We build coil slitting lines. Knife sets for the shear are still stripped, washed and rebuilt by hand, and the line waits for them. We need a tooling robot that stores the tools and prepares sets while the line runs.

1. Volume: 6 installations a year. Build cost: at most €650,000 each.
2. Tools: bore 200 mm with a 20.4 mm keyway, up to 320 mm outside diameter, spacers down to 1 mm wide. Handling payload: 60 kg.
3. Storage: at least 230 places, each for 150 kg (1,500 N).
4. Sets: up to 1,500 mm long and 8 kN on each arbor.
5. Shear: two arbors, one above the other, 1,160 and 1,590 mm above the floor. Sets travel 5 m to it, in the arbors' direction. The shear pushes its used set off; the robot must push the new one on.
6. At an exchange, two finished sets, room for the used set and the set in work must all be at hand.
7. Time: take down 40 tools and place 40 others within 60 minutes, washing excluded.
8. Wash, rinse, protect and dry the tools, with the three liquids kept apart. Read each tool's data matrix code and inspect the knife edges.
9. Space: 13 m in the arbors' direction, 11 m across it, 7 m high, so that crane loads can pass over it. No pit; a shallow cable duct is allowed.
10. Mass: at most 26 t, including a first load of 2 t of tools.
11. Oily hall with metal dust. Supply: 400 V three-phase and 6 bar dry air.
12. No tool may fall if power or air fails. Stops, locks and guards work in two channels. The line's own fence surrounds the area.
13. People must be able to work safely on top, and the large units must come out by the hall's crane, whose hook rises to 14 m.

The designer's answer:

**Where 230 places fit under 7 m**

1. Tools hang on horizontal pins around a slewing handler. Rows 360 mm apart leave 40 mm between 320 mm tools. Twelve rows put the roof at 5.0 m and the top of its railing at 6.1 m.
2. One octagonal cell is too small. Six full facets at 24 pins, plus 20 over the two openings, give 164. Five more rows would make it 7.9 m high.
3. A second complete cell weighs about 9 t and brings the total to at least 26.5 t, over the limit. I choose a turning drum of about 4.5 t, which brings its pins to the same handler. It also saves a second set of axes, which serves the cost aim. Wall 116 + drum 144 = 260 places.
4. The tower's long side lies parallel to the travel. Turned across it, turnstile and tower would need 11.7 m of the 11 m.
5. A pin is turned from C45, 50 mm thick and 350 mm long. With 1,500 N at its lip, 510 N m tips it about its 25 mm shoulder radius. That pulls 20.4 kN, or 65 MPa, through the 20 mm thread neck.

**Taking a 1 mm spacer and not its neighbour**

6. The gripper enters the tools' bore on a 198 mm mandrel. A 70 mm slot along its top clears the storage pin and its 58 mm lip. The mandrel carries the weight, so the fingers only stop the tools sliding.
7. Three wedge-driven fingers each have one crowned land, about 42 mm long, that ends at the nose's face. A hooked lip would need a gap behind the last tool, and a packed pin has none.
8. With friction I expect about 800 N a finger. At a friction coefficient of 0.15, three hold 360 N; slewing 60 kg at 90°/s and 0.95 m needs 141 N.
9. Gripper and set bar dock face to face on a cone. Their two 0.4 mm chamfers leave a groove 0.8 mm wide, so a 1 mm spacer can't drop in.
10. A push ring then moves the tools across. Its motor gives 2π × 2.4 N m × 0.9 / 5 mm = 2.7 kN. A full 8 kN bar needs 1.6 kN at a friction coefficient of 0.2.

**A mast that is fast and doesn't droop**

11. A trip takes about 19 s of pure motion with a 1.5 m/s lift; I allow 30 s, so 80 trips take 40 minutes. The mean trip lifts about 2.9 m, there and back; at 0.3 m/s the trips would take 50 minutes and use up half of the reserve.
12. I keep the reserve, and 1.5 m/s rules out a lift screw. By 1.89 × 10⁸ d/L², a 34 mm core over 4 m whirls at 400 rpm, while a 40 mm lead needs 2,250. I use a rack.
13. The lifted mass is about 288 kg, or 2.8 kN. The 7 kW motor, 8:1 gearhead and 40 mm pinion radius give 4.2 kN rated. Two spring-applied rail clamps hold 5 kN.
14. The carriage is aluminium plate: its deck weighs 25 kg, against 72 kg in steel.
15. Slide and load put about 2 kN m on the mast. Two 150 × 150 × 8 columns standing free would let the nose droop 2.5 mm, more than the mandrel's 1 mm of radial clearance. A top bearing cuts this to about a quarter. Its housing shifts 4.5 mm on its bolts, so the welded roof needn't be exact.
16. Slewing runs through 25:1 and an 8:1 toothed ring: 4.8 × 200 × 0.9 = 860 N m. An estimated 250 kg m² needs 785 N m to reach 90°/s in 0.5 s.
17. The reach uses a 25 × 10 screw at 3,000 rpm. It whirls at about 4,700 over its 925 mm span.
18. A lift crash at full speed brings about 324 J of motion, 450 J of rotor, 141 J of weight and 600 J of motor thrust. Two 1,360 J hydraulic absorbers take it. A two-channel switch opens 10 mm earlier.

**Four sets in play, one pusher**

19. Two finished sets, an empty place and the set in work make four arms on a turnstile, each with two bars at the arbors' heights. It travels 5 m on rails laid on the floor.
20. A bar is a 199.7 mm chromed tube with a 20 mm wall. A 1,500 mm set closed up toward the tip puts its 8 kN at 1.4 m from the root: 11.2 kN m, or 28 MPa through the threaded end. With its own weight, the bar bends about 1.8 mm at its tip; the cone catches 4.
21. One full arm tips the trolley with 16 kN × 1.8 m = 29 kN m. Hence a 60 mm plate, on blocks 1,040 mm apart across the track and 800 along it.
22. Four pushers would cost four drives. One pusher slews on the hub and serves any arm. Its 1,900 mm stroke carries the fork 16 mm past the bars' tips. Two full bars need 3.2 kN of its 4 kN.
23. At the hatch, withdrawing jaws give the fork a stop against which it closes up a set.

**Three liquids, one bath**

24. A loader swings tools from the handler to the washer. Two tines lift them off its pin and dip them 450 mm.
25. The bath holds 0.71 m³. A side tank gives at most 0.58 m³ over its pump's 1 m depth, so only the larger front tank floods the bath; the side tanks feed sprays. Each tank has its own drain valve.
26. The washer's shell, bath and tanks are stainless 304. Air knives blow on the tools' outsides as they rise. A rubber-sleeved roller turns each knife under a camera.

**Making six a year**

- Frames, drum and turnstile: sawn sections and cut plate, welded. Six installations a year don't repay casting patterns or dies.
- Ring seats: milled 2 mm deep after welding, so that they centre the races.
- Mast strips: milled after welding, each with a reference edge for its rail or rack.
- Mandrel and nose: 42CrMo4, hard-chromed. Fingers and wedge: O1, hardened and ground.
- Skin: 3 mm sheet, which keeps much of the dust off the handler.
- Bought: slewing rings, rails, racks, ball screws, 13 servo drives, cylinders, pumps, valves and safety devices.

**Leads that turn, rise and draw out**

- Handler: up through the slewing ring, round a flat coil, then a hanging loop to the carriage.
- Turnstile: a lying loop along the track; its plugs lie flat, and their cables drop into the floor duct.
- Fork: hoses and lead in one 12-turn spiral.
- Each servo has one hybrid cable and a keyed socket.

**Assembly and service**

1. Weld and paint the shell; fit the jaws at the hatch, the wall devices and the pins.
2. Bolt down the handler's ring. Fit mast, carriage and gripper together, and lower them through the open top.
3. Bolt down the drum's ring; lower the drum and screw in its pins.
4. Bolt on the roof, then align the top bearings.
5. Hang door and hood; set up loader, washer and tanks.
6. Lay the track; add turnstile, bars and pusher.
7. Connect leads, teach every place and test the stops.

For service the roof lifts off whole, once the top bearings are freed from their journals and the drum motor's lead is unplugged. A key hole in each turning disc reaches the outer ring's screws.

**Check against the brief**

The model still lacks every change that this list calls for before release.

1. Cost: not costed; parts and labour have to be priced against the €650,000 before release. The drum, single pusher and welded construction serve it.
2. Tools and payload: sizes met; 60 kg is within the lift's rating. Picking 1 mm spacers: to be tested.
3. Storage: number met, 260 places. The pin holds its load only if it is screwed tight: a loose one would bend at its neck with about 650 MPa, over C45's yield. Its tightening torque has to be worked out before release. The drum is estimated at 160 MPa with its pin tips sinking up to 2 mm, to be tested; heights are taught at half load, which still leaves up to 1 mm of error, all of the mandrel's clearance. The control must therefore correct them for the drum's load, which isn't provided yet.
4. Sets: length met, about 1,750 mm between the key's start and the jaws. The bar carries 8 kN: with its own weight its root bends at about 33 MPa, while twelve M12 screws at 110 N m clamp it with about 55 MPa. The trolley's guides: missed so far. The worst block sees an estimated 80 kN equivalent, over its 77.6 kN rating. Before release the trolley needs longer blocks, or more of them, with their life and static safety against tipping worked out.
5. Shear: heights and 5 m travel met. The pusher's rods sag about 12 mm at full stroke; self-aligning bushes accept it. Transfer: to be tested.
6. Sets at hand: met, four arms.
7. Time: to be tested; estimate 40 minutes. A drum with 150 kg on every pin needs about 8 s to reach speed at its drive's rated torque.
8. Washing, reading and inspection: provided, to be tested. Each liquid has its own tank, pump and drain valve, but all three share the bath and its drain; how much carries over is to be tested. Drying: missed so far, as the bores only drain. Before release an air nozzle must be added that blows through them as the tools rise; its place beside the moving hanger has to be worked out, and whether it dries them is to be tested.
9. Space: met, about 11.3 × 9.6 m and 6.1 m high, without a pit.
10. Mass: to be weighed. The first estimate is 22 t, but the drawn parts with 2 t of tools come nearer 25 t, close to the limit of 26 t.
11. Hall and supply: 400 V and 6 bar met; sealing against dust to be tested.
12. Falling tools: lift clamps, grip check valves and brakes on the tool lifts are provided; they and the two-channel circuits are to be tested. Tools on the set bars: missed so far. Only friction keeps them from sliding off; at a coefficient of 0.15 it resists 1.5 m/s², but a stop from 0.5 m/s within 50 mm averages 2.5 m/s². Each bar needs a catch at its tip that opens for docking and transfer, still to be designed. Stopping a runaway trolley: missed so far. With three full sets, about 10 t at 0.5 m/s is 1,250 J, and over a stroke of 50 mm the motor adds 8 kN × 50 mm = 400 J of thrust and less than 100 J of rotor. That makes 1,750 J, and a pair of the track's rubber buffers may absorb only 80 to 570 J. Before release hydraulic absorbers must replace them; their size and their seats on the track's ends have to be worked out.
13. Crane access: met. The roof lifts off whole; mast and drum, the latter with its pins unscrewed, are 5.2 m long and clear the railing with their tops at 11.3 m, which leaves 2.7 m for slings under the hook. Safe roof work: missed so far. There is a 1,100 mm railing, but it has no toe board, its entry is open, with a lifting eye just inside it, and nothing leads up to it. Before release the entry must move clear of the eye, a toe board must run all round, and the entry needs a gate that closes by itself and a 5 m ladder with fall protection; the toe board's joints, the gate's swing, the ladder's landing and fixings that hold a fall have to be worked out.

design.py (build123d, millimetres) builds the pieces and their assembly, and ends with product, the parts list, where each made piece names the folder of its shop programs. Part 1 of 8:

FILE: design.py
"""For a coil slitting line: a slewing handler in a ring of storage pins, a turning second store
a four-arm turnstile on its track, and a tool washer. The handler's axis is x = y = 0."""

import functools
import math
from collections import defaultdict, namedtuple
from contextlib import contextmanager, nullcontext

from build123d import *


# ---------------------------------------------------------------- standards
PITCH = {4: 0.7, 5: 0.8, 6: 1, 8: 1.25, 10: 1.5, 12: 1.75, 16: 2, 20: 2.5, 24: 3}  # ISO 261 coarse threads
CLEAR = {4: 4.5, 5: 5.5, 6: 6.6, 8: 9, 10: 11, 12: 13.5, 16: 17.5, 20: 22}  # ISO 273 medium clearance holes
COARSE = {8: 10}  # ISO 273 coarse, for holes that lie far apart
EDGE_BREAK = 0.4  # the chamfer on cut edges that a hand meets in use; the others are deburred by hand before coating, which is not drawn
CAP = {4: (7, 3), 5: (8.5, 4), 6: (10, 5), 8: (13, 6), 10: (16, 8), 12: (18, 10), 16: (24, 14), 20: (30, 17)}  # ISO 4762: head, key
SINK = 2.24  # ISO 10642: a countersunk head over its thread
PLASMA_PLAY, LASER_PLAY, SHIM_T = 2.5, 1, 2  # a cut hole over what passes it; a shim before it is ground to suit
Rail = namedtuple("Rail", "width height waist pitch screw head sink top gap block_w block_l steel_l along across deep")
RAIL_25 = Rail(23, 22, 16.6, 60, 6, 11, 9, 40, 5.5, 48, 84, 58, 35, 35, 8)  # ISO 12090 profile rails and their blocks
RAIL_35 = Rail(34, 29, 25, 80, 8, 14, 12, 55, 7.5, 70, 112, 80, 50, 50, 12)
RAIL_45 = Rail(45, 38, 33, 105, 12, 20, 17, 60, 9.5, 120, 139, 97, 80, 100, 18)
Bush = namedtuple("Bush", "bore outside length flange thick circle screw")
BUSH_20, BUSH_40, BUSH_80 = Bush(20, 32, 80, 54, 8, 43, 5), Bush(40, 60, 80, 96, 13, 78, 8), Bush(80, 150, 165, 160, 18, 175, 10)  # flanged linear bushes
BUSH_TILT, BUSH_LAND = 1, 0.2  # the degrees by which the liner of a self-aligning one tilts in its ball seat; the share of its length that is drawn tight
Nut = namedtuple("Nut", "screw body length flange thick flats circle bolt")
NUT_25, NUT_16 = Nut(25, 40, 85, 62, 12, 48, 51, 6), Nut(16, 28, 50, 48, 10, 40, 38, 5)  # DIN 69051 flanged ball nuts
NUT_ANGLES, NUT_PLAY = (0, 45, 135, 180, 225, 315), 0.03  # their six holes; the body is g6
KEYS, KEY_PLAY = {10: (3, 1.8, 18), 17: (5, 3, 25), 19: (6, 3.5, 25)}, 0.02  # DIN 6885 square keys by shaft: width, depth in the shaft, length
LOCK_NUTS, LOCK_PITCH = {12: (19, 8), 20: (30, 11)}, 1  # lock nuts of the screws' fixed bearings, by thread: across flats, height
DOWEL, DOWEL_SLOT = (10, 30), (14, 10.03, 17)  # ISO 2338; the slot for the second of a pair: length, width, depth
Ram = namedtuple("Ram", "bore stroke side length rod out holes screw rod_screw boss")
GRIP_RAM = Ram(63, 30, 75.5, 79, 16, 8, 56.5, 6, 10, 0)  # ISO 21287
STEADY_RAM, FORK_RAM = Ram(50, 200, 65, 306, 20, 37, 46.5, 8, 10, 40), Ram(63, 750, 75, 871, 20, 100, 56.5, 8, 10, 45)  # ISO 15552
LOADER_RAM, SHUTTER_RAM = Ram(50, 400, 65, 506, 20, 37, 46.5, 8, 10, 40), Ram(32, 400, 47, 494, 12, 26, 32.5, 6, 6, 30)  # ISO 15552
FRONT_BOSS_L, REAR_BOSS_L, TRANSMITTER = 20, 4, (8, 4)  # ISO 15552 centring bosses; width and height of the piston's position transmitter
PUSHER_RAM = Ram(90, 1900, 115, 1650, 40, 25, 0, 10, 16, 0)  # two stages, whose stroke takes a set off the bars' ends
STAGE_D, STAGE_BORE, STAGE_GUIDE, STAGE_OUT, STAGE_CAP = 70, 55, 200, 20, 45
TRUNNION_D, TRUNNION_BAND, TRUNNION_BLOCK, TRUNNION_SCREWS, TRUNNION_OUT, COUPLER = 25, (128, 40), (70, 30, 45), 48, 25, (60, 55)
PUSHER_FOOT = (70, 60)  # the motor's junction box under the actuator's rear end: length, depth
Drive = namedtuple("Drive", "box flange holes screw pilot motor motor_l")
BIG_DRIVE, SMALL_DRIVE = Drive(130, 180, 152, 10, 112, 130, 250), Drive(90, 130, 110, 8, 70, 90, 300)
SWING_DRIVE, JACK_DRIVE = Drive(130, 180, 152, 10, 112, 130, 480), Drive(280, 360, 320, 10, 112, 130, 330)
LIFT_DRIVE = Drive(150, 180, 152, 10, 112, 180, 300)
DRIVE_FLANGE_T, DRIVE_NECK, PILOT_L, HOLLOW_OUT = 14, 24, 6, 24
SHAFT_D, KEY_W, KEY_TOP, SHAFT_L, LIFT_SHAFT_L = 32, 10, 19, 80, 73  # DIN 6885 key 10 x 8
Servo = namedtuple("Servo", "side length circle screw pilot shaft shaft_l")
REACH_SERVO, PUSH_SERVO = Servo(100, 190, 115, 8, 95, 19, 48), Servo(80, 150, 90, 6, 70, 19, 35)
SERVO_FLANGE_T = 8
Device = namedtuple("Device", "length width height screw")  # a housing with two screw lugs
LUG_T = 4
SENSOR, CAMERA, VALVE, IO_MODULE = Device(36, 36, 48, 4), Device(60, 50, 110, 5), Device(110, 40, 55, 5), Device(150, 60, 35, 5)
JUNCTION, DOOR_LOCK, STOP_BUTTON = Device(400, 120, 400, 8), Device(150, 80, 40, 5), Device(68, 68, 40, 5)
TRACK_BOX, ARMATURE = JUNCTION._replace(height=36), DOOR_LOCK._replace(height=12)
SOCKET_THREAD, GLAND_PITCH, SOCKET_STUD, SOCKET_PITCH = 25, 1.5, 10, 55  # M23 sockets with an M25 x 1.5 stud
TERMINAL, DOCK_SWITCH, CABINET, BLOWER = Device(130, 110, 380, 8), Device(50, 50, 110, 6), Device(1260, 540, 110, 8), Device(520, 170, 190, 8)
TRANSDUCER, HEATER, INLET = Device(400, 200, 80, 6), Device(500, 90, 60, 6), Device(68, 56, 40, 5)
EARTH_BOSS, EARTH_LUG = (25, 20, 8), (16, 2, 28)  # diameter, height, thread; diameter, thickness, length
LEAD_PITCH, GLAND_L, FLOOR_RUN, COMB, COMB_HOLE, COMB_Z, ROOF_HOLE, ROOF_HOLE_AT = 26, 20, 9, (170, 40, 5), 21, (500, 1300, 2100, 2900), 40, (-480, -480)

# ---------------------------------------------------------------- tower
HALF, CELL, WALL_TOP, WALL_T = 1600, 3000, 5000, 3  # half width, distance of the two axes
TAN = math.tan(math.radians(22.5))
FACET = 2 * HALF * TAN
FOOT, FOOT_R, FOOT_SIDE = (280, 200, 20), 1550, 475
BED_FEET = (580, 720)  # four anchored plates carry each slewing ring's bed
PANEL_W, PANEL_H = 1245, (WALL_TOP - FOOT[2]) / 2  # the skin is butt-welded from sheets of the laser's size
BAY_W = (CELL - PANEL_W) / 2
BEAM, POST, GIRT, ROOF_BEAM = (160, 100, 5), (80, 80, 4), (60, 60, 3), (50, 100, 4)  # hollow sections: width, height, wall
SKIN_IN = HALF - WALL_T
FRAME_OUT = SKIN_IN - 0.5  # the rings' mitres clear the bends of the skin
FRAME_MID, FRAME_IN = FRAME_OUT - BEAM[0] / 2, FRAME_OUT - BEAM[0]
ROOF_T, ROOF_RIM, ROOF_PLAY, ROOF_LUG, ROOF_SCREW, ROOF_BOLT_PITCH = 5, 60, 3, (60, 60, 20), 12, 500  # the roof lifts off as one
ROOF_OUT, ROOF_BOLT_R = SKIN_IN - ROOF_RIM - ROOF_PLAY, FRAME_IN - ROOF_LUG[0] / 2
FRAME_LOW, FRAME_HIGH = FOOT[2] + BEAM[1], WALL_TOP - ROOF_T - BEAM[1]
POST_SIDE, CROSS_Y, ROOF_BEAM_Y, ROOF_GAP_X = 600, 300, 570, 560
GIRT_Z, HATCH_LINTEL_Z, WASHER_LINTEL_Z = 2510, 2510, 3000
HATCH = (-300, 520, 900, 1850)  # from, to along the facet; bottom, top
WASHER_GAP = (-280, 520, 140, 2930)
DOOR_W, DOOR_H, DOOR_Z, DOOR_PLAY, DOOR_HINGES = 900, 2000, 140, 4, (440, 1990)
WINDOW_W, WINDOW_H, WINDOW_Z, WINDOW_RIM, PANE_T, CLAMP_T = 700, 620, 1500, 40, 6, 4
LOCK_Z, PAD, DOOR_STOP, DOOR_STOP_Z, JUNCTION_Z, SHELF_T = 1000, (200, 80, 8), (50, 60, 120), (300, 1850), 300, 12
DOOR_RAIL_L, SCANNER_AT, JAMB_Y, LOCK_Y, LOCK_PLATE_W = 800, (-420, 1400), 490, -390, 180
INNER_STOP_AT, HATCH_STOP_AT, HOOD_LOCK_AT = (-600, 1300), (-430, 1500), (-275, 2200)
HINGE_R, HINGE_H, HINGE_LEAF, HINGE_LEAF_T, HINGE_OPENS = 15, 140, 70, 8, 135
HOOD_L, HOOD_Z, HOOD_NOSE, HOOD_H, HOOD_Y, HOOD_W, HOOD_HINGES = 1530, 1790, 140, 1000, -660, 440, (2050, 2650)
PEDESTAL, PEDESTAL_WALL, PEDESTAL_LID, PEDESTAL_TOP = (1290, 1170), 6, 20, 5330
EYE_R, EYE_SIDE, EYE_PAD = 1440, 500, (180, 40)
RAILING_D, RAILING_WALL, RAILING_BEND, KNEE_D = 42.4, 2.6, 90, 33.7
RAILING_TOP, KNEE_Z = WALL_TOP + 1100 - RAILING_D / 2, 5610
SOCKET, SOCKET_L, RAILING_FOOT = (55, 55, 6), 110, 4900
RAILING_SPANS = {"Short": 1200, "Long": 1560, "Gate": 800}

# ---------------------------------------------------------------- stores
TOOL_BORE, TOOL_KEYWAY, TOOL_D, SPACER_D, KNIFE_W, STRIPPER_W, SPACER_W = 200, 20.4, 320, 280, 40, 110, 200
ROWS, ROW_PITCH, FIRST_ROW = 12, 360, 660  # heights of the tools' centres
PIN_D, PIN_L, PIN_LIP, PIN_THREAD, PIN_STUD = 50, 350, 4, 24, 38
PIN_Z = [FIRST_ROW + k * ROW_PITCH + (TOOL_BORE - PIN_D) / 2 for k in range(ROWS)]
UPRIGHT, STORE_R, COLUMN_STEP = (40, 100), 1480, 22.5
DRUM_R, DRUM_COLUMNS, SPOKE, SPOKE_FROM, DRUM_TUBE, DRUM_TOP, DRUM_DISC_T = 1120, 12, (100, 100, 5), 200, (300, 10), 4770, 20
DRUM_DISC_Z, TOOL_GAP = DRUM_TOP + SPOKE[1], 50  # the gripper's nose stays this far from an upright
CAP_D, CAP_T, CAP_BOLT_R = 420, 20, 182
RING_MODULE, RING_TEETH, PINION_TEETH, RACK_MODULE, BACKLASH = 5, 160, 20, 4, 0.2
RING_CENTRES = RING_MODULE * (RING_TEETH + PINION_TEETH) / 2
RING_H, RING_FACE, RING_RACE, RING_BORE, RING_OUTER_R, RING_INNER_R, RING_BOLTS, RING_SINK = 56, 46, 690, 580, 368, 315, 12, 17
PINION_FACE, PINION_HUB, PINION_HUB_L = 40, 64, 26
RACK_TEETH, RACK_FACE, RACK_PITCH_LINE, RACK_HOLE_Y, RACK_SINK = 84, 40, 35, 14, 9
RACK_STEP = math.pi * RACK_MODULE
RACK_L = RACK_TEETH * RACK_STEP  # one stock length
BED_PLATE, TABLE_D, TABLE_T, CABLE_HOLE = (860, 860, 30), 1120, 30, 200
SEAT_DEPTH, OUTER_SEAT, INNER_SEAT = 2, (RING_RACE / 2 - 0.1, 410), (RING_BORE / 2 - 0.1, 350)  # grooves milled after welding, whose inner walls centre the races
CLAMPING_R, KEY_HOLE = 240, 25  # holes that hold a plate on the mill; the hole through which a key reaches the outer race's screws
RING_Z = FRAME_LOW + BED_PLATE[2] - SEAT_DEPTH
RING_STACK = RING_H - SEAT_DEPTH + TABLE_T
TABLE_TOP = RING_Z + RING_STACK
BRACE, BRACE_FOOT_R, BRACE_LEAN = (80, 80, 4), 980, 8.5  # from each lower spoke's outer end to the upper one's inner end
BRACE_L = (DRUM_TOP - TABLE_TOP - SPOKE[1]) / math.cos(math.radians(BRACE_LEAN))
JOURNAL_Z, JOURNAL_D, JOURNAL_COLLAR = 5260, 100.02, 120  # the seat is ground to m5
JOURNAL_FLANGE, JOURNAL_SPIGOT, JOURNAL_BOLT_R, PILOT_PLAY, WHEEL_PLAY = (180, 25), (25, 15), 75, 0.05, 0.2
TOP_BEARING = (100, 180, 34)  # self-aligning ball bearing 1220
HOUSING_D, HOUSING_FLANGE, HOUSING_HUB, HOUSING_FLOOR, HOUSING_BOLT_R, COVER_T, COVER_BOLT_R = 400, 25, 240, 8, 170, 8, 105
BEARING_FLOAT, HOUSING_HOLE, HOUSING_WASHER = 6, 25, (17, 50, 3)  # the bearing floats up and down; the housing shifts 4.5 on its M16 bolts to meet the journal
BEARING_Z = HOUSING_FLOOR + BEARING_FLOAT
HOUSING_H = BEARING_Z + TOP_BEARING[2] + BEARING_FLOAT
ADAPTER, ADAPTER_TONGUE, ADAPTER_BOLTS = (420, 230, 12), 240, (350, 110)  # the store's gear motor shifts with the housing, on the same bolts and washers
PINION_HOLE = 125  # the pinion passes it wherever the motor is set

# ---------------------------------------------------------------- handler: x is radial, heights count from the gripper's axis
GRIP_Z, LIFT_STROKE, REACH_STROKE, PUSH_STROKE = 1590, 4000, 800, 320  # the reach also serves the second store's pins
OVERTRAVEL, PUSH_WORK = 20, 310  # the stops of track, lift and reach lie beyond their stations; the push ring leaves a tool 62 past the gripper's nose, on the bar's key
LIFT_LOW = FIRST_ROW - OVERTRAVEL
LIFT_ENDS, REACH_ENDS = (LIFT_LOW, LIFT_LOW + LIFT_STROKE), (-OVERTRAVEL, REACH_STROKE)  # here the strikers touch the shock absorbers, whose strokes lie beyond
MAST, MAST_Y, STRIP, STRIP_RIB, MAST_HEAD = (150, 150, 8), 450, (50, 20), (12, 5), (200, 1050, 30)
STRIP_Y = MAST_Y - MAST[1] / 2 - STRIP[1]
LIFT_RAIL_X, LIFT_RAIL_Z, LIFT_RAIL_HOLES, LIFT_BLOCKS = 40, 400, 59, (-110, 115, 340)  # the middle ones are rail clamps
STRIP_EDGE, RAIL_STRIP_HOLES, RACK_STRIP_HOLES = STRIP[0] / 2 - STRIP_RIB[0], 10, 2  # the strips are in lengths that the mill takes
RAIL_STRIP_L, RACK_STRIP_L = RAIL_STRIP_HOLES * RAIL_35.pitch, RACK_STRIP_HOLES * RACK_L / 4
LIFT_PINION = (-87, 310)
RACK_X = LIFT_PINION[0] + RACK_MODULE * PINION_TEETH / 2 + RACK_PITCH_LINE
LIFT_RACK_Z, LIFT_RACKS = GRIP_Z + LIFT_PINION[1] - 87 * RACK_STEP, 4
CHEEK_T, CHEEK_Y, DECK_T, DECK_Z, DECK_X, CHEEK_TOP = 20, STRIP_Y - RAIL_35.top - SHIM_T, 20, -170, (-550, 700), 420
DECK_HALF = CHEEK_Y - CHEEK_T
DECK_SCREWS, TIE_AT, TIE_D = (-510, -330, -170, 170, 340, 510, 660), (-215, 130), 40
STRIKER, STRIKER_HOLES, STRIKER_LAND = (100, 40, 12), 70, (110, 2)  # each of the lift's four lies on a milled land of a cheek's edge: length, height
LAND_X, LAND_Y, LAND_Z = (165, -30), CHEEK_Y - CHEEK_T / 2, (DECK_Z - DECK_T - STRIKER_LAND[1], CHEEK_TOP + STRIKER_LAND[1])  # the lower land, the upper
Absorber = namedtuple("Absorber", "body length stroke rod head head_l out")  # out: from the face that carries it to the end of its head, set on the body's thread
LIFT_ABSORBER = Absorber(45, 195, 50, 14, 35, 25, JOURNAL_Z - MAST_HEAD[2] - (LIFT_ENDS[1] + LAND_Z[1] + STRIKER[2]))
REACH_ABSORBER = Absorber(25, 143, 25, 8, 22, 12, 50)
ABSORBER_FLANGE, ABSORBER_HOLES, ABSORBER_NUT, ABSORBER_PITCH = (78, 57, 15), (60, 42), (30, 8), 1.5  # the lift's clamped flange; the reach's lock nut: across flats, height
LOW_POST, LOW_POST_L = (100, 25), LIFT_ENDS[0] + LAND_Z[0] - STRIKER[2] - LIFT_ABSORBER.out - TABLE_TOP  # tube: diameter, wall
LIMIT_SWITCH, LIMIT_PLUG, LIMIT_NUT, LIMIT_GAP = (18, 90), (12, 12), (24, 4), 4  # barrel and plug: diameter, length; lock nut: across flats, height
LIFT_SWITCH_AT, REACH_SWITCH_AT, LIMIT_EARLY = (-35, 80), (-300, -62), 10  # striker plates serve as flags, whose edges reach a switch this far before the absorber is touched
FLAG_OFF = (LIMIT_EARLY - STRIKER[0] / 2, STRIKER[0] / 2 - LIMIT_EARLY)  # from a switch, at each end of its axis, to the middle of the flag
REACH_RAIL_X, REACH_RAIL_Y, REACH_RAIL_HOLES, REACH_BLOCKS = -520, 110, 20, (-430, -190)
SLIDE_Z, SLIDE_T, SLIDE_X, SLIDE_HALF = DECK_Z + RAIL_25.top, 15, (-480, 800), 138
SLIDE_TOP = SLIDE_Z + SLIDE_T
WEB_T, WEB_Y, WEB_SCREWS, WEB_FRONT_SCREWS = 12, 108, (-340, -100, 120, 340, 560, 740), (-90, -40, 70)
STRIKER_X, STOP_BLOCK, STOP_HOLES = -310, (50, 80, 37), (26, 50)
SUPPORT, SUPPORT_CENTRE, SUPPORT_HOLES = (35, 88, 60), 34, (19, 70)  # BK 20 screw supports
REACH_SCREW_Y, REACH_SCREW_Z, REACH_SCREW_X, REACH_THREAD, REACH_LEAD = 200, DECK_Z + SUPPORT_CENTRE, -445, 1030, 10
NUT_PLATE_X, NUT_PLATE_L, NUT_PLATE_T, NUT_BOSS = -375, 130, 25, (45, 68, 50)  # a foot on the slide's base, and a boss under it for the nut
NUT_LEDGE = (WEB_Y + WEB_T / 2 + 2, REACH_SCREW_Y - NUT_BOSS[1] / 2 - 2)  # from, to: where the foot lies on an ear of the base
NUT_PLATE_SCREWS, NUT_PLATE_ROWS, NUT_PLATE_DOWELS = (15, 65, 115), 24, (40, 90)
MOTOR_PLATE_X, MOTOR_PLATE, MOTOR_PLATE_SCREWS = -520, (120, 240, 12), 70
BELT_PITCH, PULLEY_TEETH, BELT_CENTRES, BELT_W, PULLEY_L, PULLEY_HUB, PULLEY_HUB_L = 5, 30, 150, 15, 30, 40, 10  # HTD 5M
PULLEY_R = PULLEY_TEETH * BELT_PITCH / (2 * math.pi) - 0.57
BULKHEAD_X, BULKHEAD_T, BULKHEAD_TOP, BULKHEAD_SCREWS = 295, 12, 50, (-90, -30, 30)
LANTERN_L, LANTERN_HOLES, LANTERN_BEARING, COUPLING, PUSH_THREAD, PUSH_LEAD, PUSH_JOURNAL = 102, 46, 30, (40, 46), 420, 5, 12
REACH_END, PUSH_END, KEY_END, COUPLING_Z, COUPLING_SCREW = 17, 10, 3, 42, 10  # the screws' keyed drive ends; a keyway stops short of a shaft's end; the coupling lies behind the lock nut
CROSSHEAD_X, CROSSHEAD, ROD_Y = 350, (330, 70, 20), 145
BACK_T, BACK_HALF, BACK_TOP, READER_AT = 20, 195, 145, (155, 118)
SENSOR_AT, LENS_D = (-64, 102), 16  # the beam runs 120 from the axis, where every tool has its face
PUSH_RING_X, PUSH_RING_T = 810, 12
MANDREL_D, MANDREL_WALL, MANDREL_L, CHANNEL_W, CHANNEL_Y = 198, 19, 188, 70, 73
MANDREL_BOLT_R, MANDREL_BOLTS, NOSE_BOLT_R, NOSE_BOLTS = 90, (0, 55, 125, 180, 225, 315), 85, (44, 136, 202, 338)
HEAD_L, HEAD_BORE, NOSE_T, NOSE_FLOOR = 58, 54, 24, 10
DOCK_CONE, DOCK_PLAY, DOCK_EDGE = (56, 52, 12), 0.1, 0.4  # the cone on each bar: radii at its foot and tip, and length; the docking offset; the chamfer of both noses
HEAD_X = SLIDE_X[1] + MANDREL_L + HEAD_L  # the head's front face
NOSE_X = HEAD_X + NOSE_T
FINGER_ANGLES, FINGER_W, FINGER_PLAY, FINGER_DEPTH, HEEL_DEPTH = (30, 150, 270), 20, 0.08, 18, 40
FINGER_IN, FINGER_OUT, FINGER_TRAVEL, FINGER_ARM_R, HEEL_R, POCKET_R = 10, 92, 10, 80, 38, 54
JAW_R, JAW_EDGE = TOOL_BORE / 2 - 2, 1  # the fingers are crowned just under the bore's radius, so that their chamfered edges stay clear of it
NOSE_SLOT_R, NOSE_SLOT_W = 74, FINGER_W + 0.4
WEDGE_SLOPE = FINGER_TRAVEL / GRIP_RAM.stroke
SPRING_DEPTH, SPRING_D, SPRING_WIRE, SPRING_L, SPRING_FREE, SPRING_COILS = 31, 9, 1.1, 48, 56, 17
WEDGE_L = HEAD_L - GRIP_RAM.out - GRIP_RAM.stroke
LOOP_X, LOOP_ARM, LOOP_ARM_Z, LOOP_BOTTOM = (210, 470), (245, 50, 60), -60, 880  # the leads hang in a loop behind the mast

# ---------------------------------------------------------------- turnstile: places count from its axis
TURNSTILE, TRAVEL = (-4400, -500), 5000
TRACK_X, TRACK_FROM, TRACK_HOLES, TRACK_BED = 520, -600, 31, (140, 20)  # the track lies on the floor, not in a pit
TRACK_L = TRACK_HOLES * RAIL_45.pitch
TRACK_TIE, TRACK_TIES, TRACK_PAN_T, TRACK_END, TRACK_STOP = (120, 15), 9, 5, (80, 50), (110, 40, 140)
BUFFER = (75, 50, 12, 37)  # diameter, height, thread, stud
TRACK_STOP_X, ANCHOR_X, ANCHOR_PITCH, LEVELLING_OFF = 350, 48, 6 * RAIL_45.pitch, 50
TRACK_COVER, TRACK_COVERS = (300, 1400, 25), ((-80, 5050), (270, 5050))
RACK_STRIP, RACK_CHAIR, TRACK_RACKS, TRAVEL_PINION = (30, 10), (60, TRACK_TIE[1], 125), 5, (-290, 780)
TRACK_RACK_X = TRAVEL_PINION[0] - RACK_MODULE * PINION_TEETH / 2 - RACK_PITCH_LINE
TRACK_RACK_Y = TRAVEL_PINION[1] - 14 * RACK_STEP
TROLLEY_HALF, TROLLEY_BACK, TROLLEY_T, TAIL_T, TROLLEY_CORNER, TROLLEY_HOLE = 610, 920, 60, 30, 20, 100  # the tail carries only the drive; the holes pass cables and air
TROLLEY_BLOCKS, TROLLEY_SINK = (-400, 400), (26, 30)  # the guide blocks stand close beside the slewing ring; their screws' counterbores: diameter, depth
TRACK_BOX_AT, TRACK_DUCT, TRACK_EARTH_AT = (190, 2900), (20, 360, 3120, 3240), (0, 2760)  # the plugs lie flat, and their cables drop into a floor duct
TROLLEY_Z = TRACK_BED[1] + RAIL_45.top
TROLLEY_TOP = TROLLEY_Z + TROLLEY_T
DISC_D, DISC_TOP, TURN_DRIVE_ANGLE, HAND_HOLE_ANGLE = 1160, TROLLEY_TOP - SEAT_DEPTH + RING_STACK, 135, 45
INDEX_ANGLE, INDEX_GAP, INDEX_NOTCH = 232, 4, 30  # the switch reads a notch in the disc's rim at each quarter turn
INDEX_R = DISC_D / 2 + INDEX_GAP + DOCK_SWITCH.width / 2
BARREL_HALF, BARREL_T, BARREL_TOP, BARREL_RIB, HUB_DECK = 450, 6, 980, (110, 20), (1000, 20)
HUB_Z, HUB_H, HUB_HALF, HUB_WALL, RIB_T, STAY_X = BARREL_TOP + HUB_DECK[1], 740, 340, 15, 20, -80
ARM_OFFSET, ARM_ROOT, BLOCK_W, BLOCK_T, BAR_SEAT = 500, 400, 320, 80, 10
BAR_Z, BAR_D, BAR_WALL, BAR_L, BAR_BOLT_R, BAR_BOLTS = (1160, GRIP_Z), 199.7, 20, 2200, 90, 12  # the bar runs 0.3 under the tools' bore
BAR_KEY, BAR_KEY_FROM, BAR_KEY_SCREWS, BAR_NOSE_RIM = (19.6, 8, 1800), 400, (100, 900, 1700), 12
BAR_NOSE_L, BAR_LEAD, KEY_POINT, BAR_COLLAR = BAR_NOSE_RIM + DOCK_CONE[2], (0.3, 3), (3, 25), (240, 40)
DOCK_REACH = -TURNSTILE[0] - (ARM_ROOT - BAR_SEAT + BAR_L + BAR_NOSE_RIM) - NOSE_X  # the two noses dock face to face
DRUM_REACH = CELL - DRUM_R - TOOL_GAP - NOSE_X
HUB_TOP, HUB_LID_T = HUB_Z + HUB_H, 30
SLEW_R, SLEW_H, SLEW_GAP, SLEW_BOLT_R, WORM = (130, 185, 240), 80, 12, (157, 213), (262, 64, 240)  # worm slew drive under the tray: bore, race, case; worm: offset, diameter, length
SLEW_MOTOR, SLEW_LEAD_AT = (60, 220), (274, 170)
PLUG_AT, PLUG_D = (-225, -215), 120
TRAY_Z, TRAY_T, TRAY_RIM_H, TRAY_RIM_T = HUB_TOP + SLEW_H, 30, 90, 8
TRAY_TOP = TRAY_Z + TRAY_T
TRAY_RIM = [(-280, 280), (-280, -60), (-40, -380), (350, -380)]
TRAY_BACK, TRAY_WALL_H, GUIDE_X, GUIDE_W, GUIDE_T, TERMINAL_AT = 720, 160, (-490, 320), 420, 30, (440, 170)
PUSHER_ROD_Y, PUSHER_ROD_Z, PUSHER_ROD_L, PUSHER_RAM_Z, ROD_BOLT_R = 125, 2060, 2760, 2240, 24
SADDLE_X, SADDLE_W, SADDLE_T, SADDLE_DEPTH, SADDLE_Z, SADDLE_FRONT_Z, SADDLE_FRONT_T = 380, 380, 20, 180, (1980, 2700), 2275, 15
FORK_Y, FORK_BLOCKS, SHORT_RAIL_HOLES = 125, (2330, 2530), 18
SPIRAL_AT, SPIRAL_R, SPIRAL_Z, SPIRAL_TURNS = (300, 170), 36, (2290, 2680), 12  # the fork's two hoses and lead, coiled side by side
PRONG, PRONG_Z, FORK_RAM_X, FORK_WEB_T, FORK_LUG_T = (130, 25), (1790, 3330), 645, 12, 20
PRONG_X = SADDLE_X + SADDLE_DEPTH + RAIL_25.top
SHORT_RAIL_L = SHORT_RAIL_HOLES * RAIL_25.pitch
STEADY_X, STEADY_Y, STEADY_Z, STEADY_T = (-2290, -1620), -750, (880, 1760), 20
STEADY_RODS = [(x, z) for x in (-2200, -1700) for z in (1035, 1435)]
STEADY_RAM_AT, STEADY_WINDOWS, STEADY_ROD_L, JAW_X, JAW_L = (-1950, 1310), (1070, 1560), 560, -1853, 190  # the jaws close on the bars' ends, which stay free of tools
STEADY_GUIDE_Y, STEADY_GUIDE_Z = -470, (950, 1520)  # a second bush for each rod
STEADY_PLATE_Y = STEADY_Y + STEADY_T + STEADY_RAM.length + STEADY_RAM.out

# ---------------------------------------------------------------- washer and its loader
WASHER, WASHER_HALF, WASHER_T, WASHER_TOP, WASHER_LID_T = (1340, -2090), 700, 3, 3080, 10
WAIST, WAIST_Z, SKIRT_Z, BATH_FLOOR_T = (80, 80, 4), 2340, 1660, 8
BATH_HALF = WASHER_HALF - WAIST[0]
PORT_D, PORT_RIM, PORT_Z, WASHER_DOOR = 420, 30, 2720, (460, 375)
WASHER_RIM, LID_INSET, LID_BOLT_R, LID_BOLT_PITCH = (60, 10), 20, 665, 300
SHUTTER, SHUTTER_GAP, SHUTTER_TRACK, SHUTTER_RAM_OFF, SHUTTER_LUG = (520, 440, 3), 3, (30, 14, 1130), 45, (70, 8)  # the shutter is drawn open
LID_ARM, LID_ARM_AT, JACK_COVER, JACK_TUBE = (150, 300, 5), (260, -170, 820), (220, 20, 90), (48.3, 2.6, 390)
JACK_SCREW_D, JACK_NUT_H, DIP, GASKET_T, GASKET_GAP = 40, 110, 450, 3, 2.5
TINE_D, TINE_L, TINE_LIP, TINE_Y, TINE_Z = 25, 350, 2.5, 52, 2655
HANGER_X, HANGER_HALF, HANGER_Z, HANGER_T, DIP_RODS, DIP_ROD_L = (-260, 50), 170, (2600, 2800), 12, ((-195, -110), (-195, 110)), 1020
DIP_ROD_D, DIP_TIE = BUSH_40.bore - 0.05, (50, 8)
BATH_PAD, BATH_SEAL, TRANSDUCER_AT, HEATER_AT = (560, 60, 20), (30, 3), ((-450, 0), (-230, 0)), (330, 0)
AIR_HEADER, AIR_KNIFE, AIR_WALL, AIR_PIPE, AIR_PIPE_BEND = (560, 50, 50), (520, 50, 50), 3, (42.4, 2.6), 90
AIR_KNIFE_Y, AIR_KNIFE_Z, AIR_SLOT, AIR_SLANT = 255, 2440, (400, 0.6), 15  # one on each side of the tines: the tools rise through both sheets of air
EXHAUST, EXHAUST_AT = (204, 2, 290), (-40, 2880)  # the mist separator's pot behind the lid; its inlet on the chamber's rear wall
EXHAUST_INLET, EXHAUST_VANES = (129, 2, 125), 9
DOOR_SEAL, DOOR_SEAL_OFF = (10, 1.5, 1.5, 3.6), (8, 16)  # foot: width, height; lip: width, height; its distance from the opening's edges and from the sill
PORTAL_X, PORTAL_Y, PORTAL_TOP, STAND_X = (210, 2400), -2600, 1420, 425
TANK_H, TANK_T, TANK_LID_T, TANK_TRIM = 1230, 5, 10, (90, 4)
SIDE_TANK, FRONT_TANK = (940, 640), (1140, 750)
SIDE_TANK_X, SIDE_TANK_Y, FRONT_TANK_Y = 485, -2975, -3700
DRAIN_D, DRAIN_WALL, ELBOW_R, SHORT_ELBOW_R, MANIFOLD_HALF = 168.3, 3, 229, 152, 143  # EN 10253 weld fittings DN 150: elbows 3D and 2D; the cross from centre to end
DRAIN_FLANGE, DRAIN_BOLTS, VALVE_BODY = (285, 22, 55, 184), (8, 20, 240), (218, 56)  # EN 1092-1 PN 16 weld-neck flange: diameter, thickness, length, neck; its bolts and their circle; EN 558 wafer valve
DRAIN_Z, MANIFOLD_Y, DRAIN_VALVE_L = 1520, -3020, VALVE_BODY[1] + 2 * DRAIN_FLANGE[2]
PIPE_SADDLE, PIPE_SADDLE_X = (140, 25, 10), 115  # width, depth of the seat, thickness: one stands on each side tank, under the cross
PIPE_D, PIPE_WALL = 170, 4  # the stock tube nearest to DN 150
DRAIN_OUT = MANIFOLD_HALF + DRAIN_VALVE_L + SHORT_ELBOW_R
BATH_FLOOR_Z = DRAIN_Z + ELBOW_R
SIDE_PUMP_X, FRONT_PUMP_Y, PUMP_BOLT_R, PUMP_HOLE, PUMP_FLANGE_T, PUMP_H = 730, -3830, 118, 180, 15, 380
LANCE_D, LANCE_L, LANCE_TAIL, PUMP_DEPTH = 26.9, 590, 50, 1000
FED_LANCES, END_LANCES = ((-330, -330), (-410, 330), (-490, -330)), ((200, -45), (200, 45), (130, 0))  # each liquid has a lance on both sides of the tools, and one that looks at their faces and into their bores
FAR_LANCES = [(x, -y) for x, y in FED_LANCES]
LANCES = [*FED_LANCES, *FAR_LANCES, *END_LANCES]
BRANCH_PORTS, BRANCH_OUT, BRANCH_HOSE = (25, 55), 40, 16  # the hose nipples on the check valve under a fed lance
FILL_AT, PROBE_AT, OVERFLOW_AT, FILL_D, OVERFLOW, OVERFLOW_Z, OVERFLOW_STUB = (0, -400), (120, 400), (250, -420), 42.4, (48.3, 2.6), 2320, 60
CHECK_VALVE, RETURN_AT, MANHOLE_Z, MANHOLE_ALONG, COCK_OFF, COCK_D = (45, 140), (330, 290), 350, 350, (230, 225), 33.7
HANDLE, HANDLE_Z, CABINET_AT, BLOWER_AT = (320, 400), 1250, (490, 800), (-2400, 2770)
BOX_STOP_AT, PORTAL_STOP_Z = (500, -150), 1100
LOADER_BASE, LOADER_AT = (700, 450, 20), (20, -1845)
LOADER_POST_AT, GUIDE_POST_AT, GUIDE_POST_L, CAMERA_Y, CAMERA_Z = (-200, -1760), (130, -1760), 2360, -1560, 1400
LOADER_Z, LOADER_BEAM, LOADER_TIE, LOADER_X, LOADER_Y = 2750, (60, 200, 4), (60, 100, 4), (-165, 280), (-2190, -1605)
SLING_HOLES = (-2150, -2060)  # in the beams' front ends
LOADER_CAP, LOADER_CAP_LAND, LOADER_CROSS, VENT_D = (250, 180, 30), 15, (MAST[1], LOADER_BEAM[1], 8), 7  # the head stands on a cap plate, by a box beam in line with the post's walls
LOADER_LID_T, SWING_AT, SWING_STAND, SWING_ARM_Z, SWING_ARM_T = 20, (65, WASHER[1]), (140, 8, 275), 2720, 15
SWING_DRIVE_Z = LOADER_Z + LOADER_BEAM[1] + LOADER_LID_T + SWING_STAND[2] + 20
SWING_DRIVE_ANGLE, SWING_TAIL, SWING_HALF, SWING_NOSE, SWING_WEIGHT, SWING_SHAFT_D = 140, 350, 200, 230, (60, 70), 60
SWING_KEY, SWING_KEY_DEPTH, SWING_PLAY, TIE_HOLE_Y = (18, 11, 100), 7, 0.05, 13  # key DIN 6885
SWING_BEARING, SWING_SPIGOT = Bush(SWING_SHAFT_D, 125, 56, 195, 19, 160, 16), (135, 12)  # UCFC 212, and the centring spigot on its mounting face
SWING_RECESS, SWING_HOLE = SWING_SPIGOT[1] + 0.5, SWING_SHAFT_D + 30
LOADER_BAR, LOADER_RAIL_HOLES, LOADER_BLOCKS, LOADER_PIN_DROP, LOADER_RAM_AT, LOADER_LUG_T = (50, 60), 10, (75, 185), 35, (70, -50), 12
LOADER_BAR_TOP = SWING_ARM_Z - RAIL_25.top
LOADER_AIM = round(math.degrees(math.atan2(SWING_AT[0], -SWING_AT[1])), 2)  # the swing at which the pin points at the handler
EXIT_RAIL_Z, EXIT_Z, EXIT_BLOCKS, EXIT_STOP, EXIT_LEAD = 330, 560, (-170, 170), (50, 35, 20), 10
EXIT_PLATE_X, EXIT_PLATE_H, EXIT_PLATE_T, EXIT_SHIELD_L, PEG_X, PEG_Z, PEG_L, PEG_SEAT = (-420, 80), 440, 15, 280, 0, -130, 440, 30
ROLLER_CORE, SLEEVE_L = 40, 400
EXIT_FACE_Y = LOADER_POST_AT[1] - MAST[1] / 2
EXIT_SCREW_Y, EXIT_DRIVE_Z, EXIT_THREAD, EXIT_BRACKET, EXIT_NUT_T = -1950, 1610, 1170, (150, 190, 20), 12

# ---------------------------------------------------------------- materials and finishes
S235, S355, C45, CRMO, O1 = "mild steel S235", "structural steel S355", "steel C45", "alloy steel 42CrMo4", "tool steel O1"
ALU, INOX, SHAFT = "aluminium 6061-T6", "stainless steel 304", "hardened shaft steel"
BLUE, YELLOW, ROOF_GREY, PALE = "#1d4260 paint", "#d8db30 paint", "#aeb2bc paint", "#d2d2d2 paint"
GREY, DARK, BLACK, BRIGHT, ANODISED = "#747474 paint", "#38383c paint", "#1a1a1a paint", "bright steel", "aluminium"

PIECES, SHAPES, THREADED = {}, {}, {}


def entered(words, taps, studs):
    def enter(maker):
        name = maker.__name__[5:].replace("_", " ").capitalize()
        PIECES[name] = words if "bought" in words else {"folder": maker.__name__[5:], **words}
        SHAPES[name], THREADED[name] = functools.cache(maker), (taps, studs)
        return maker
    return enter


def made(material, finish, taps=(), studs=()):
    """Enters a piece that the shop makes; taps and studs are the threads by which it screws to another made piece."""
    return entered({"material": material, "finish": finish}, taps, studs)


def bought(unit, material, finish, grams, taps=(), studs=(), **words):
    """Enters a bought piece; taps and studs are the sizes of its female and male threads."""
    return entered({"bought": unit, "material": material, "finish": finish, "grams": grams, **words}, taps, studs)


# ================================================================ places and patterns
LOW, HIGH = (Align.CENTER, Align.CENTER, Align.MIN), (Align.CENTER, Align.CENTER, Align.MAX)
STANDING, FLIP = (Align.CENTER, Align.MIN), Rot(180, 0, 0)


def at(origin, x, z):
    return Plane(origin, x, z).location


def xz(x, y, z):
    """An upright plate whose X is x and whose thickness runs toward -y."""
    return at((x, y, z), (1, 0, 0), (0, -1, 0))


def yz(x, y, z):
    """An upright plate whose X is y and whose thickness runs toward +x."""
    return at((x, y, z), (0, 1, 0), (1, 0, 0))


def wall_at(x, y, z, heading=0):
    """A folded wall that stands on z, its first leg along the heading."""
    return Pos(x, y, z) * Rot(0, 0, heading) * Rot(-90, 0, 0)


def polar(radius, angle):
    return radius * math.cos(math.radians(angle)), radius * math.sin(math.radians(angle))


def circle_of(radius, count, first=0):
    return [polar(radius, first + k * 360 / count) for k in range(count)]


def corners(dx, dy=None, x=0, y=0):
    return [(x + i * dx / 2, y + j * (dy or dx) / 2) for i in (-1, 1) for j in (-1, 1)]


def about(centres, points):
    return [(x + u, y + v) for x, y in centres for u, v in points]


def rail_holes(rail, count):
    return [(k + 0.5) * rail.pitch for k in range(count)]


def rack_holes(count):
    return [(k + 0.5) * RACK_L / 4 for k in range(4 * count)]


def lugs(device, x=0, y=0, angle=0):
    return about([(x, y)], circle_of(device.length / 2 + 1.5 * device.screw, 2, angle))


def nut_holes(nut):
    return [polar(nut.circle / 2, a) for a in NUT_ANGLES]


def bush_holes(bush):
    return circle_of(bush.circle / 2, 4, 45)


OUTER_BOLTS, INNER_BOLTS = circle_of(RING_OUTER_R, RING_BOLTS, 15), circle_of(RING_INNER_R, RING_BOLTS, 15)
CLAMPING_HOLES, JOURNAL_BOLTS, HOUSING_BOLTS = circle_of(CLAMPING_R, 4, 45), circle_of(JOURNAL_BOLT_R, 6, 30), circle_of(HOUSING_BOLT_R, 8, 22.5)
MANDREL_HOLES, NOSE_HOLES = [polar(MANDREL_BOLT_R, a) for a in MANDREL_BOLTS], [polar(NOSE_BOLT_R, a) for a in NOSE_BOLTS]
PANE_HOLES = [(i * (WINDOW_W + WINDOW_RIM) / 2, j * (WINDOW_H + WINDOW_RIM) / 2) for i in (-1, 0, 1) for j in (-1, 0, 1) if i or j]


# ================================================================ features and stock shapes
def holes(d, points):
    """Round holes in the open sketch; one at a thread's major diameter is tapped."""
    with Locations(*points):
        Circle(d / 2, mode=Mode.SUBTRACT)


def window(x0, x1, y0, y1, radius=10):
    with Locations(((x0 + x1) / 2, (y0 + y1) / 2)):
        RectangleRounded(x1 - x0, y1 - y0, radius, mode=Mode.SUBTRACT)


def outline(*points):
    area = sum(a[0] * b[1] - a[1] * b[0] for a, b in zip(points, points[1:] + points[:1]))
    Polygon(*(points if area > 0 else points[::-1]), align=None)


def drive_seat(drive, x=0, y=0, angle=0):
    """The pilot hole and the four threads for a gearhead's flange, which shifts on its screws to set the backlash."""
    holes(drive.pilot + PLASMA_PLAY, [(x, y)])
    holes(drive.screw, about([(x, y)], circle_of(drive.holes / math.sqrt(2), 4, 45 + angle)))


def turned(*profile):
    """A solid of revolution about Z through (radius, z) points."""
    with BuildPart() as part:
        with BuildSketch(Plane.XZ):
            outline(*profile)
        revolve(axis=Axis.Z)
    return part.part


@functools.cache
def tap_room(d, depth, drilled=None):
    core, drilled = round(d - PITCH[d], 1) / 2, drilled or depth + 2.5 * PITCH[d]
    return turned((0, 0), (d / 2, 0), (d / 2, -depth), (core, -depth), (core, -drilled), (0, -drilled - 0.6 * core))


def taps(d, depth, places, drilled=None):
    """Blind threads in the open part, each going down its place's Z."""
    room = tap_room(d, depth, drilled)
    with Locations(*places):
        add(room, mode=Mode.SUBTRACT)


def bores(d, depth, places):
    with Locations(*places):
        Cylinder(d / 2, depth, align=HIGH, mode=Mode.SUBTRACT)


def countersinks(screw, points, z):
    with Locations(*[(x, y, z) for x, y in points]):
        CounterSinkHole(CLEAR[screw] / 2, round(SINK * screw + 0.2, 1) / 2, counter_sink_angle=90)


def break_edges(part, ends=(0, -1), windows=False):
    """Chamfers the open plate's outline, and its windows if asked, on its lower (0) and upper (-1) face."""
    faces = [part.faces().sort_by(Axis.Z)[end] for end in ends]
    wires = [face.outer_wire() for face in faces] + [wire for face in faces for wire in face.inner_wires() if windows and wire.edges().filter_by(GeomType.LINE)]
    chamfer([edge for wire in wires for edge in wire.edges()], EDGE_BREAK)

def race_seat(radii, z, t=TABLE_T):
    """The groove in the open part, from z upward, in which a slewing ring's race lies; and the holes that hold the plate while it is milled."""
    add(turned((radii[0], z), (radii[1], z), (radii[1], z + SEAT_DEPTH), (radii[0], z + SEAT_DEPTH)), mode=Mode.SUBTRACT)
    bores(CLEAR[8], t, on(CLAMPING_HOLES, t))


def on(points, z=0, place=Location(), turn=Location()):
    return [place * Pos(x, y, z) * turn for x, y in points]


def plate(w, h, t, align=(Align.CENTER, Align.CENTER)):
    with BuildPart() as part:
        with BuildSketch():
            Rectangle(w, h, align=align)
        extrude(amount=t)
    return part.part


def tube(d, wall, length):
    with BuildPart() as part:
        with BuildSketch():
            Circle(d / 2)
            if wall:
                Circle(d / 2 - wall, mode=Mode.SUBTRACT)
        extrude(amount=length)
    return part.part


def box_bar(section, length):
    """A hollow section along Z."""
    w, h, wall = section
    with BuildPart() as part:
        with BuildSketch():
            RectangleRounded(w, h, 2 * wall)
            RectangleRounded(w - 2 * wall, h - 2 * wall, wall, mode=Mode.SUBTRACT)
        extrude(amount=length)
    return part.part


def beam(section, length, mitre=0):
    """A hollow section along X about its middle; mitred ends make its +y side the longer."""
    w, h, wall = section
    lean = w * math.tan(math.radians(mitre))
    with BuildPart() as part:
        with BuildSketch(Plane.YZ):
            RectangleRounded(w, h, 2 * wall)
            RectangleRounded(w - 2 * wall, h - 2 * wall, wall, mode=Mode.SUBTRACT)
        extrude(amount=length / 2 + w, both=True)
        with BuildSketch():
            outline((lean - length / 2, -w), (length / 2 - lean, -w), (length / 2 + lean, w), (-length / 2 - lean, w))
        extrude(amount=h, both=True, mode=Mode.INTERSECT)
    return part.part


def folded(points, t, width):
    """Sheet folded along a polyline in XZ, its thickness on the left, running from y = 0 to -width."""
    outer = [Vector(p) for p in points]
    normals = [(b - a).normalized().rotate(Axis.Z, 90) for a, b in zip(outer, outer[1:])]
    inner = [p + (m + n) * (t / (1 + m.dot(n))) for p, m, n in zip(outer, [normals[0], *normals], [*normals, normals[-1]])]
    with BuildSketch() as section:
        outline(*[(p.X, p.Y) for p in outer + inner[::-1]])
        for p, q in zip(outer[1:-1], inner[1:-1]):
            fillet(section.vertices().sort_by_distance(p)[0], 2.5 * t)
            fillet(section.vertices().sort_by_distance(q)[0], 1.5 * t)
    with BuildPart() as part:
        with BuildSketch(Plane.XZ):
            add(section.sketch)
        extrude(amount=width)
    return part.part


def run_of(legs, turn, base=0):
    """A polyline of legs that turns left by the same angle each time; leg number base lies on X about the origin."""
    points = [(0, 0)]
    for k, leg in enumerate(legs):
        points += about(points[-1:], [polar(leg, (k - base) * turn)])
    return about([(-points[base][0] - legs[base] / 2, -points[base][1])], points)


def angle_wall(size, t, height):
    """Two sides of a rectangular wall; a second one, turned half round, closes it."""
    return folded([(0, 0), (size[0], 0), (size[0], size[1] - t)], t, height)


def bent_tube(points, d, wall, radius):
    with BuildPart() as part:
        with BuildLine() as path:
            FilletPolyline(*points, radius=radius)
        with BuildSketch(Plane(points[0], z_dir=Vector(points[1]) - Vector(points[0]))):
            Circle(d / 2)
            Circle(d / 2 - wall, mode=Mode.SUBTRACT)
        sweep(path=path.wire())
    return part.part


@functools.cache
def gear_face(module, teeth):
    """Involute teeth of 20 degrees, one on +X, each flank as arcs; a pinion's roots have the fillet that the hob leaves."""
    pitch_r, pressure = module * teeth / 2, math.radians(20)
    base_r, root_r, tip_r = pitch_r * math.cos(pressure), pitch_r - 1.25 * module, pitch_r + module
    involute = lambda angle: math.tan(angle) - angle
    half = lambda r: math.degrees((math.pi * module - BACKLASH) / (4 * pitch_r) + involute(pressure) - involute(math.acos(min(1, base_r / r))))
    foot_r, step = max(root_r, base_r), 360 / teeth
    radii = [foot_r, (2 * foot_r + pitch_r) / 3, pitch_r, (pitch_r + tip_r) / 2, tip_r] if base_r > root_r else [foot_r, pitch_r, tip_r]
    root = [(root_r + up * module, half(foot_r) + math.degrees(out * module / root_r) * (foot_r > root_r)) for up, out in ((0, 0.36), (0.23, 0.09))]
    edges = []
    for k in range(teeth):
        for side in (-1, 1):
            flank = [polar(r, k * step + side * half(r)) for r in radii]
            edges += [Edge.make_three_point_arc(*flank[n:n + 3]) for n in range(0, len(flank) - 1, 2)]
            if foot_r > root_r:
                edges.append(Edge.make_three_point_arc(*(polar(r, k * step + side * a) for r, a in root), flank[0]))
        edges.append(Edge.make_three_point_arc(*(polar(tip_r, k * step + side * half(tip_r)) for side in (-1, 0, 1))))
        edges.append(Edge.make_three_point_arc(*(polar(root_r, k * step + a) for a in (root[0][1], step / 2, step - root[0][1]))))
    face = Face(Wire(edges))
    return face if face.normal_at().Z > 0 else -face


# ================================================================ tower: frame
@made(S235, BLUE)
def make_foot_plate():
    with BuildPart() as foot:
        with BuildSketch():
            RectangleRounded(*FOOT[:2], 10)
            holes(CLEAR[20], [(FOOT[0] / 2 - 40, 0)])  # M20 floor anchor
        extrude(amount=FOOT[2])
    return foot.part


@made(S235, BLUE)
def make_ring_beam():
    return beam(BEAM, 2 * FRAME_MID * TAN, 22.5)


@made(S235, BLUE)
def make_side_beam():
    return beam(BEAM, CELL + 2 * FRAME_MID * TAN, 22.5)


@made(S235, BLUE)
def make_cross_beam():
    return beam(BEAM, 2 * FRAME_IN)


DIAGONAL_ENDS = [(FRAME_IN, FRAME_MID * math.sqrt(2) - FRAME_IN), (FRAME_MID * math.sqrt(2) - (CELL - BEAM[0]) / 2, (CELL - BEAM[0]) / 2)]


@made(S235, BLUE)
def make_diagonal_beam():
    return beam(BEAM, math.dist(*DIAGONAL_ENDS), 45)


@made(S235, BLUE)
def make_roof_beam():
    return beam(ROOF_BEAM, 2 * (FRAME_IN - ROOF_PLAY))


@made(S235, BLUE)
def make_roof_lug():
    with BuildPart() as lug:
        Box(*ROOF_LUG, align=LOW)
        Hole(ROOF_SCREW / 2)
    return lug.part


@made(S235, ROOF_GREY)
def make_facet_rim():
    """It ties the skin, and with it the railing, to the top frame."""
    return plate(ROOF_RIM, ROOF_T, PANEL_W)


@made(S235, ROOF_GREY)
def make_side_rim():
    return plate(ROOF_RIM, ROOF_T, CELL + PANEL_W)


@made(S235, BLUE)
def make_wall_post():
    return box_bar(POST, FRAME_HIGH - FRAME_LOW)


@made(S235, BLUE)
def make_lintel():
    return beam(BEAM, 2 * POST_SIDE - POST[0])


@made(S235, BLUE)
def make_girt():
    return beam(GIRT, 2 * POST_SIDE - POST[0])


@made(S235, BLUE)
def make_long_girt():
    return beam(GIRT, CELL - 2 * POST_SIDE - POST[0])


@made(S235, BLUE)
def make_door_jamb():
    return box_bar(GIRT, GIRT_Z - GIRT[1] / 2 - FRAME_LOW)


@made(S235, BLUE)
def make_door_rail():
    return beam(GIRT, DOOR_RAIL_L)


@made(INOX, "stainless steel")
def make_earth_boss():
    d, height, thread = EARTH_BOSS
    return tube(d, (d - thread) / 2, height)


@made(S355, BLUE)
def make_bed_plate():
    with BuildPart() as bed:
        with BuildSketch():
            RectangleRounded(*BED_PLATE[:2], 30)
            holes(CABLE_HOLE, [(0, 0)])
            holes(16, OUTER_BOLTS)
        extrude(amount=BED_PLATE[2])
        race_seat(OUTER_SEAT, BED_PLATE[2] - SEAT_DEPTH)
    return bed.part


def upright(bottom, top):
    """A flat bar with a thread for each row of pins whose tools clear its foot."""
    with BuildPart() as bar:
        add(plate(*UPRIGHT, top - bottom))
        bores(PIN_THREAD, UPRIGHT[0], [yz(UPRIGHT[0] / 2, 0, z - bottom) for z in rows_above(bottom)])
    return bar.part


def rows_above(bottom):
    return [z for z in PIN_Z if z - bottom > TOOL_D - 40]


@made(S355, DARK, taps=[PIN_THREAD])
def make_store_upright():
    return upright(FRAME_LOW, FRAME_HIGH)


@made(S355, DARK, taps=[PIN_THREAD])
def make_hatch_upright():
    return upright(HATCH_LINTEL_Z + BEAM[1] / 2, FRAME_HIGH)


@made(S355, DARK, taps=[PIN_THREAD])
def make_washer_upright():
    return upright(WASHER_LINTEL_Z + BEAM[1] / 2, FRAME_HIGH)


def lipped(d, lip, length, *end):
    """A round bar below z = 0 whose lip keeps the tools on; its other end runs through the given points to a centre hole."""
    r, top = d / 2, end[-1][1] if end else 0
    return turned((0, -length), (r + lip / 4, -length), (r + lip, 3 - length), (r + lip, 6 - length), (r, 10 - length), (r, 0), *end, (4 * math.tan(math.radians(30)), top), (0, top - 4))


@made(C45, BRIGHT, studs=[PIN_THREAD])
def make_storage_pin():
    stud = PIN_THREAD / 2
    with BuildPart() as pin:
        add(lipped(PIN_D, PIN_LIP, PIN_L, (stud - 2, 0), (stud - 2, 6), (stud, 6), (stud, PIN_STUD - 2), (stud - 2, PIN_STUD)))
        bores(CLEAR[10], PIN_D + 2, [xz(0, -PIN_D / 2 - 1, -25)])  # for a tommy bar
    return pin.part


# ================================================================ tower: skin and roof
@made(S235, BLUE)
def make_wall_panel():
    return plate(PANEL_W, PANEL_H, WALL_T, STANDING)


@made(S235, BLUE)
def make_bay_panel():
    return plate(BAY_W, PANEL_H, WALL_T, STANDING)


def pierced_panel(width, opening, bottom):
    with BuildPart() as panel:
        with BuildSketch():
            Rectangle(width, PANEL_H, align=STANDING)
            window(*opening[:2], opening[2] - bottom, opening[3] - bottom)
        extrude(amount=WALL_T)
        chamfer(panel.edges().filter_by(Plane.XY).filter_by_position(Axis.X, 1 - width / 2, width / 2 - 1).filter_by_position(Axis.Y, 1, PANEL_H - 1), EDGE_BREAK)  # round the opening
    return panel.part


@made(S235, BLUE)
def make_hatch_panel():
    return pierced_panel(PANEL_W, HATCH, FOOT[2])


@made(S235, BLUE)
def make_lower_washer_panel():
    return pierced_panel(PANEL_W, WASHER_GAP, FOOT[2])
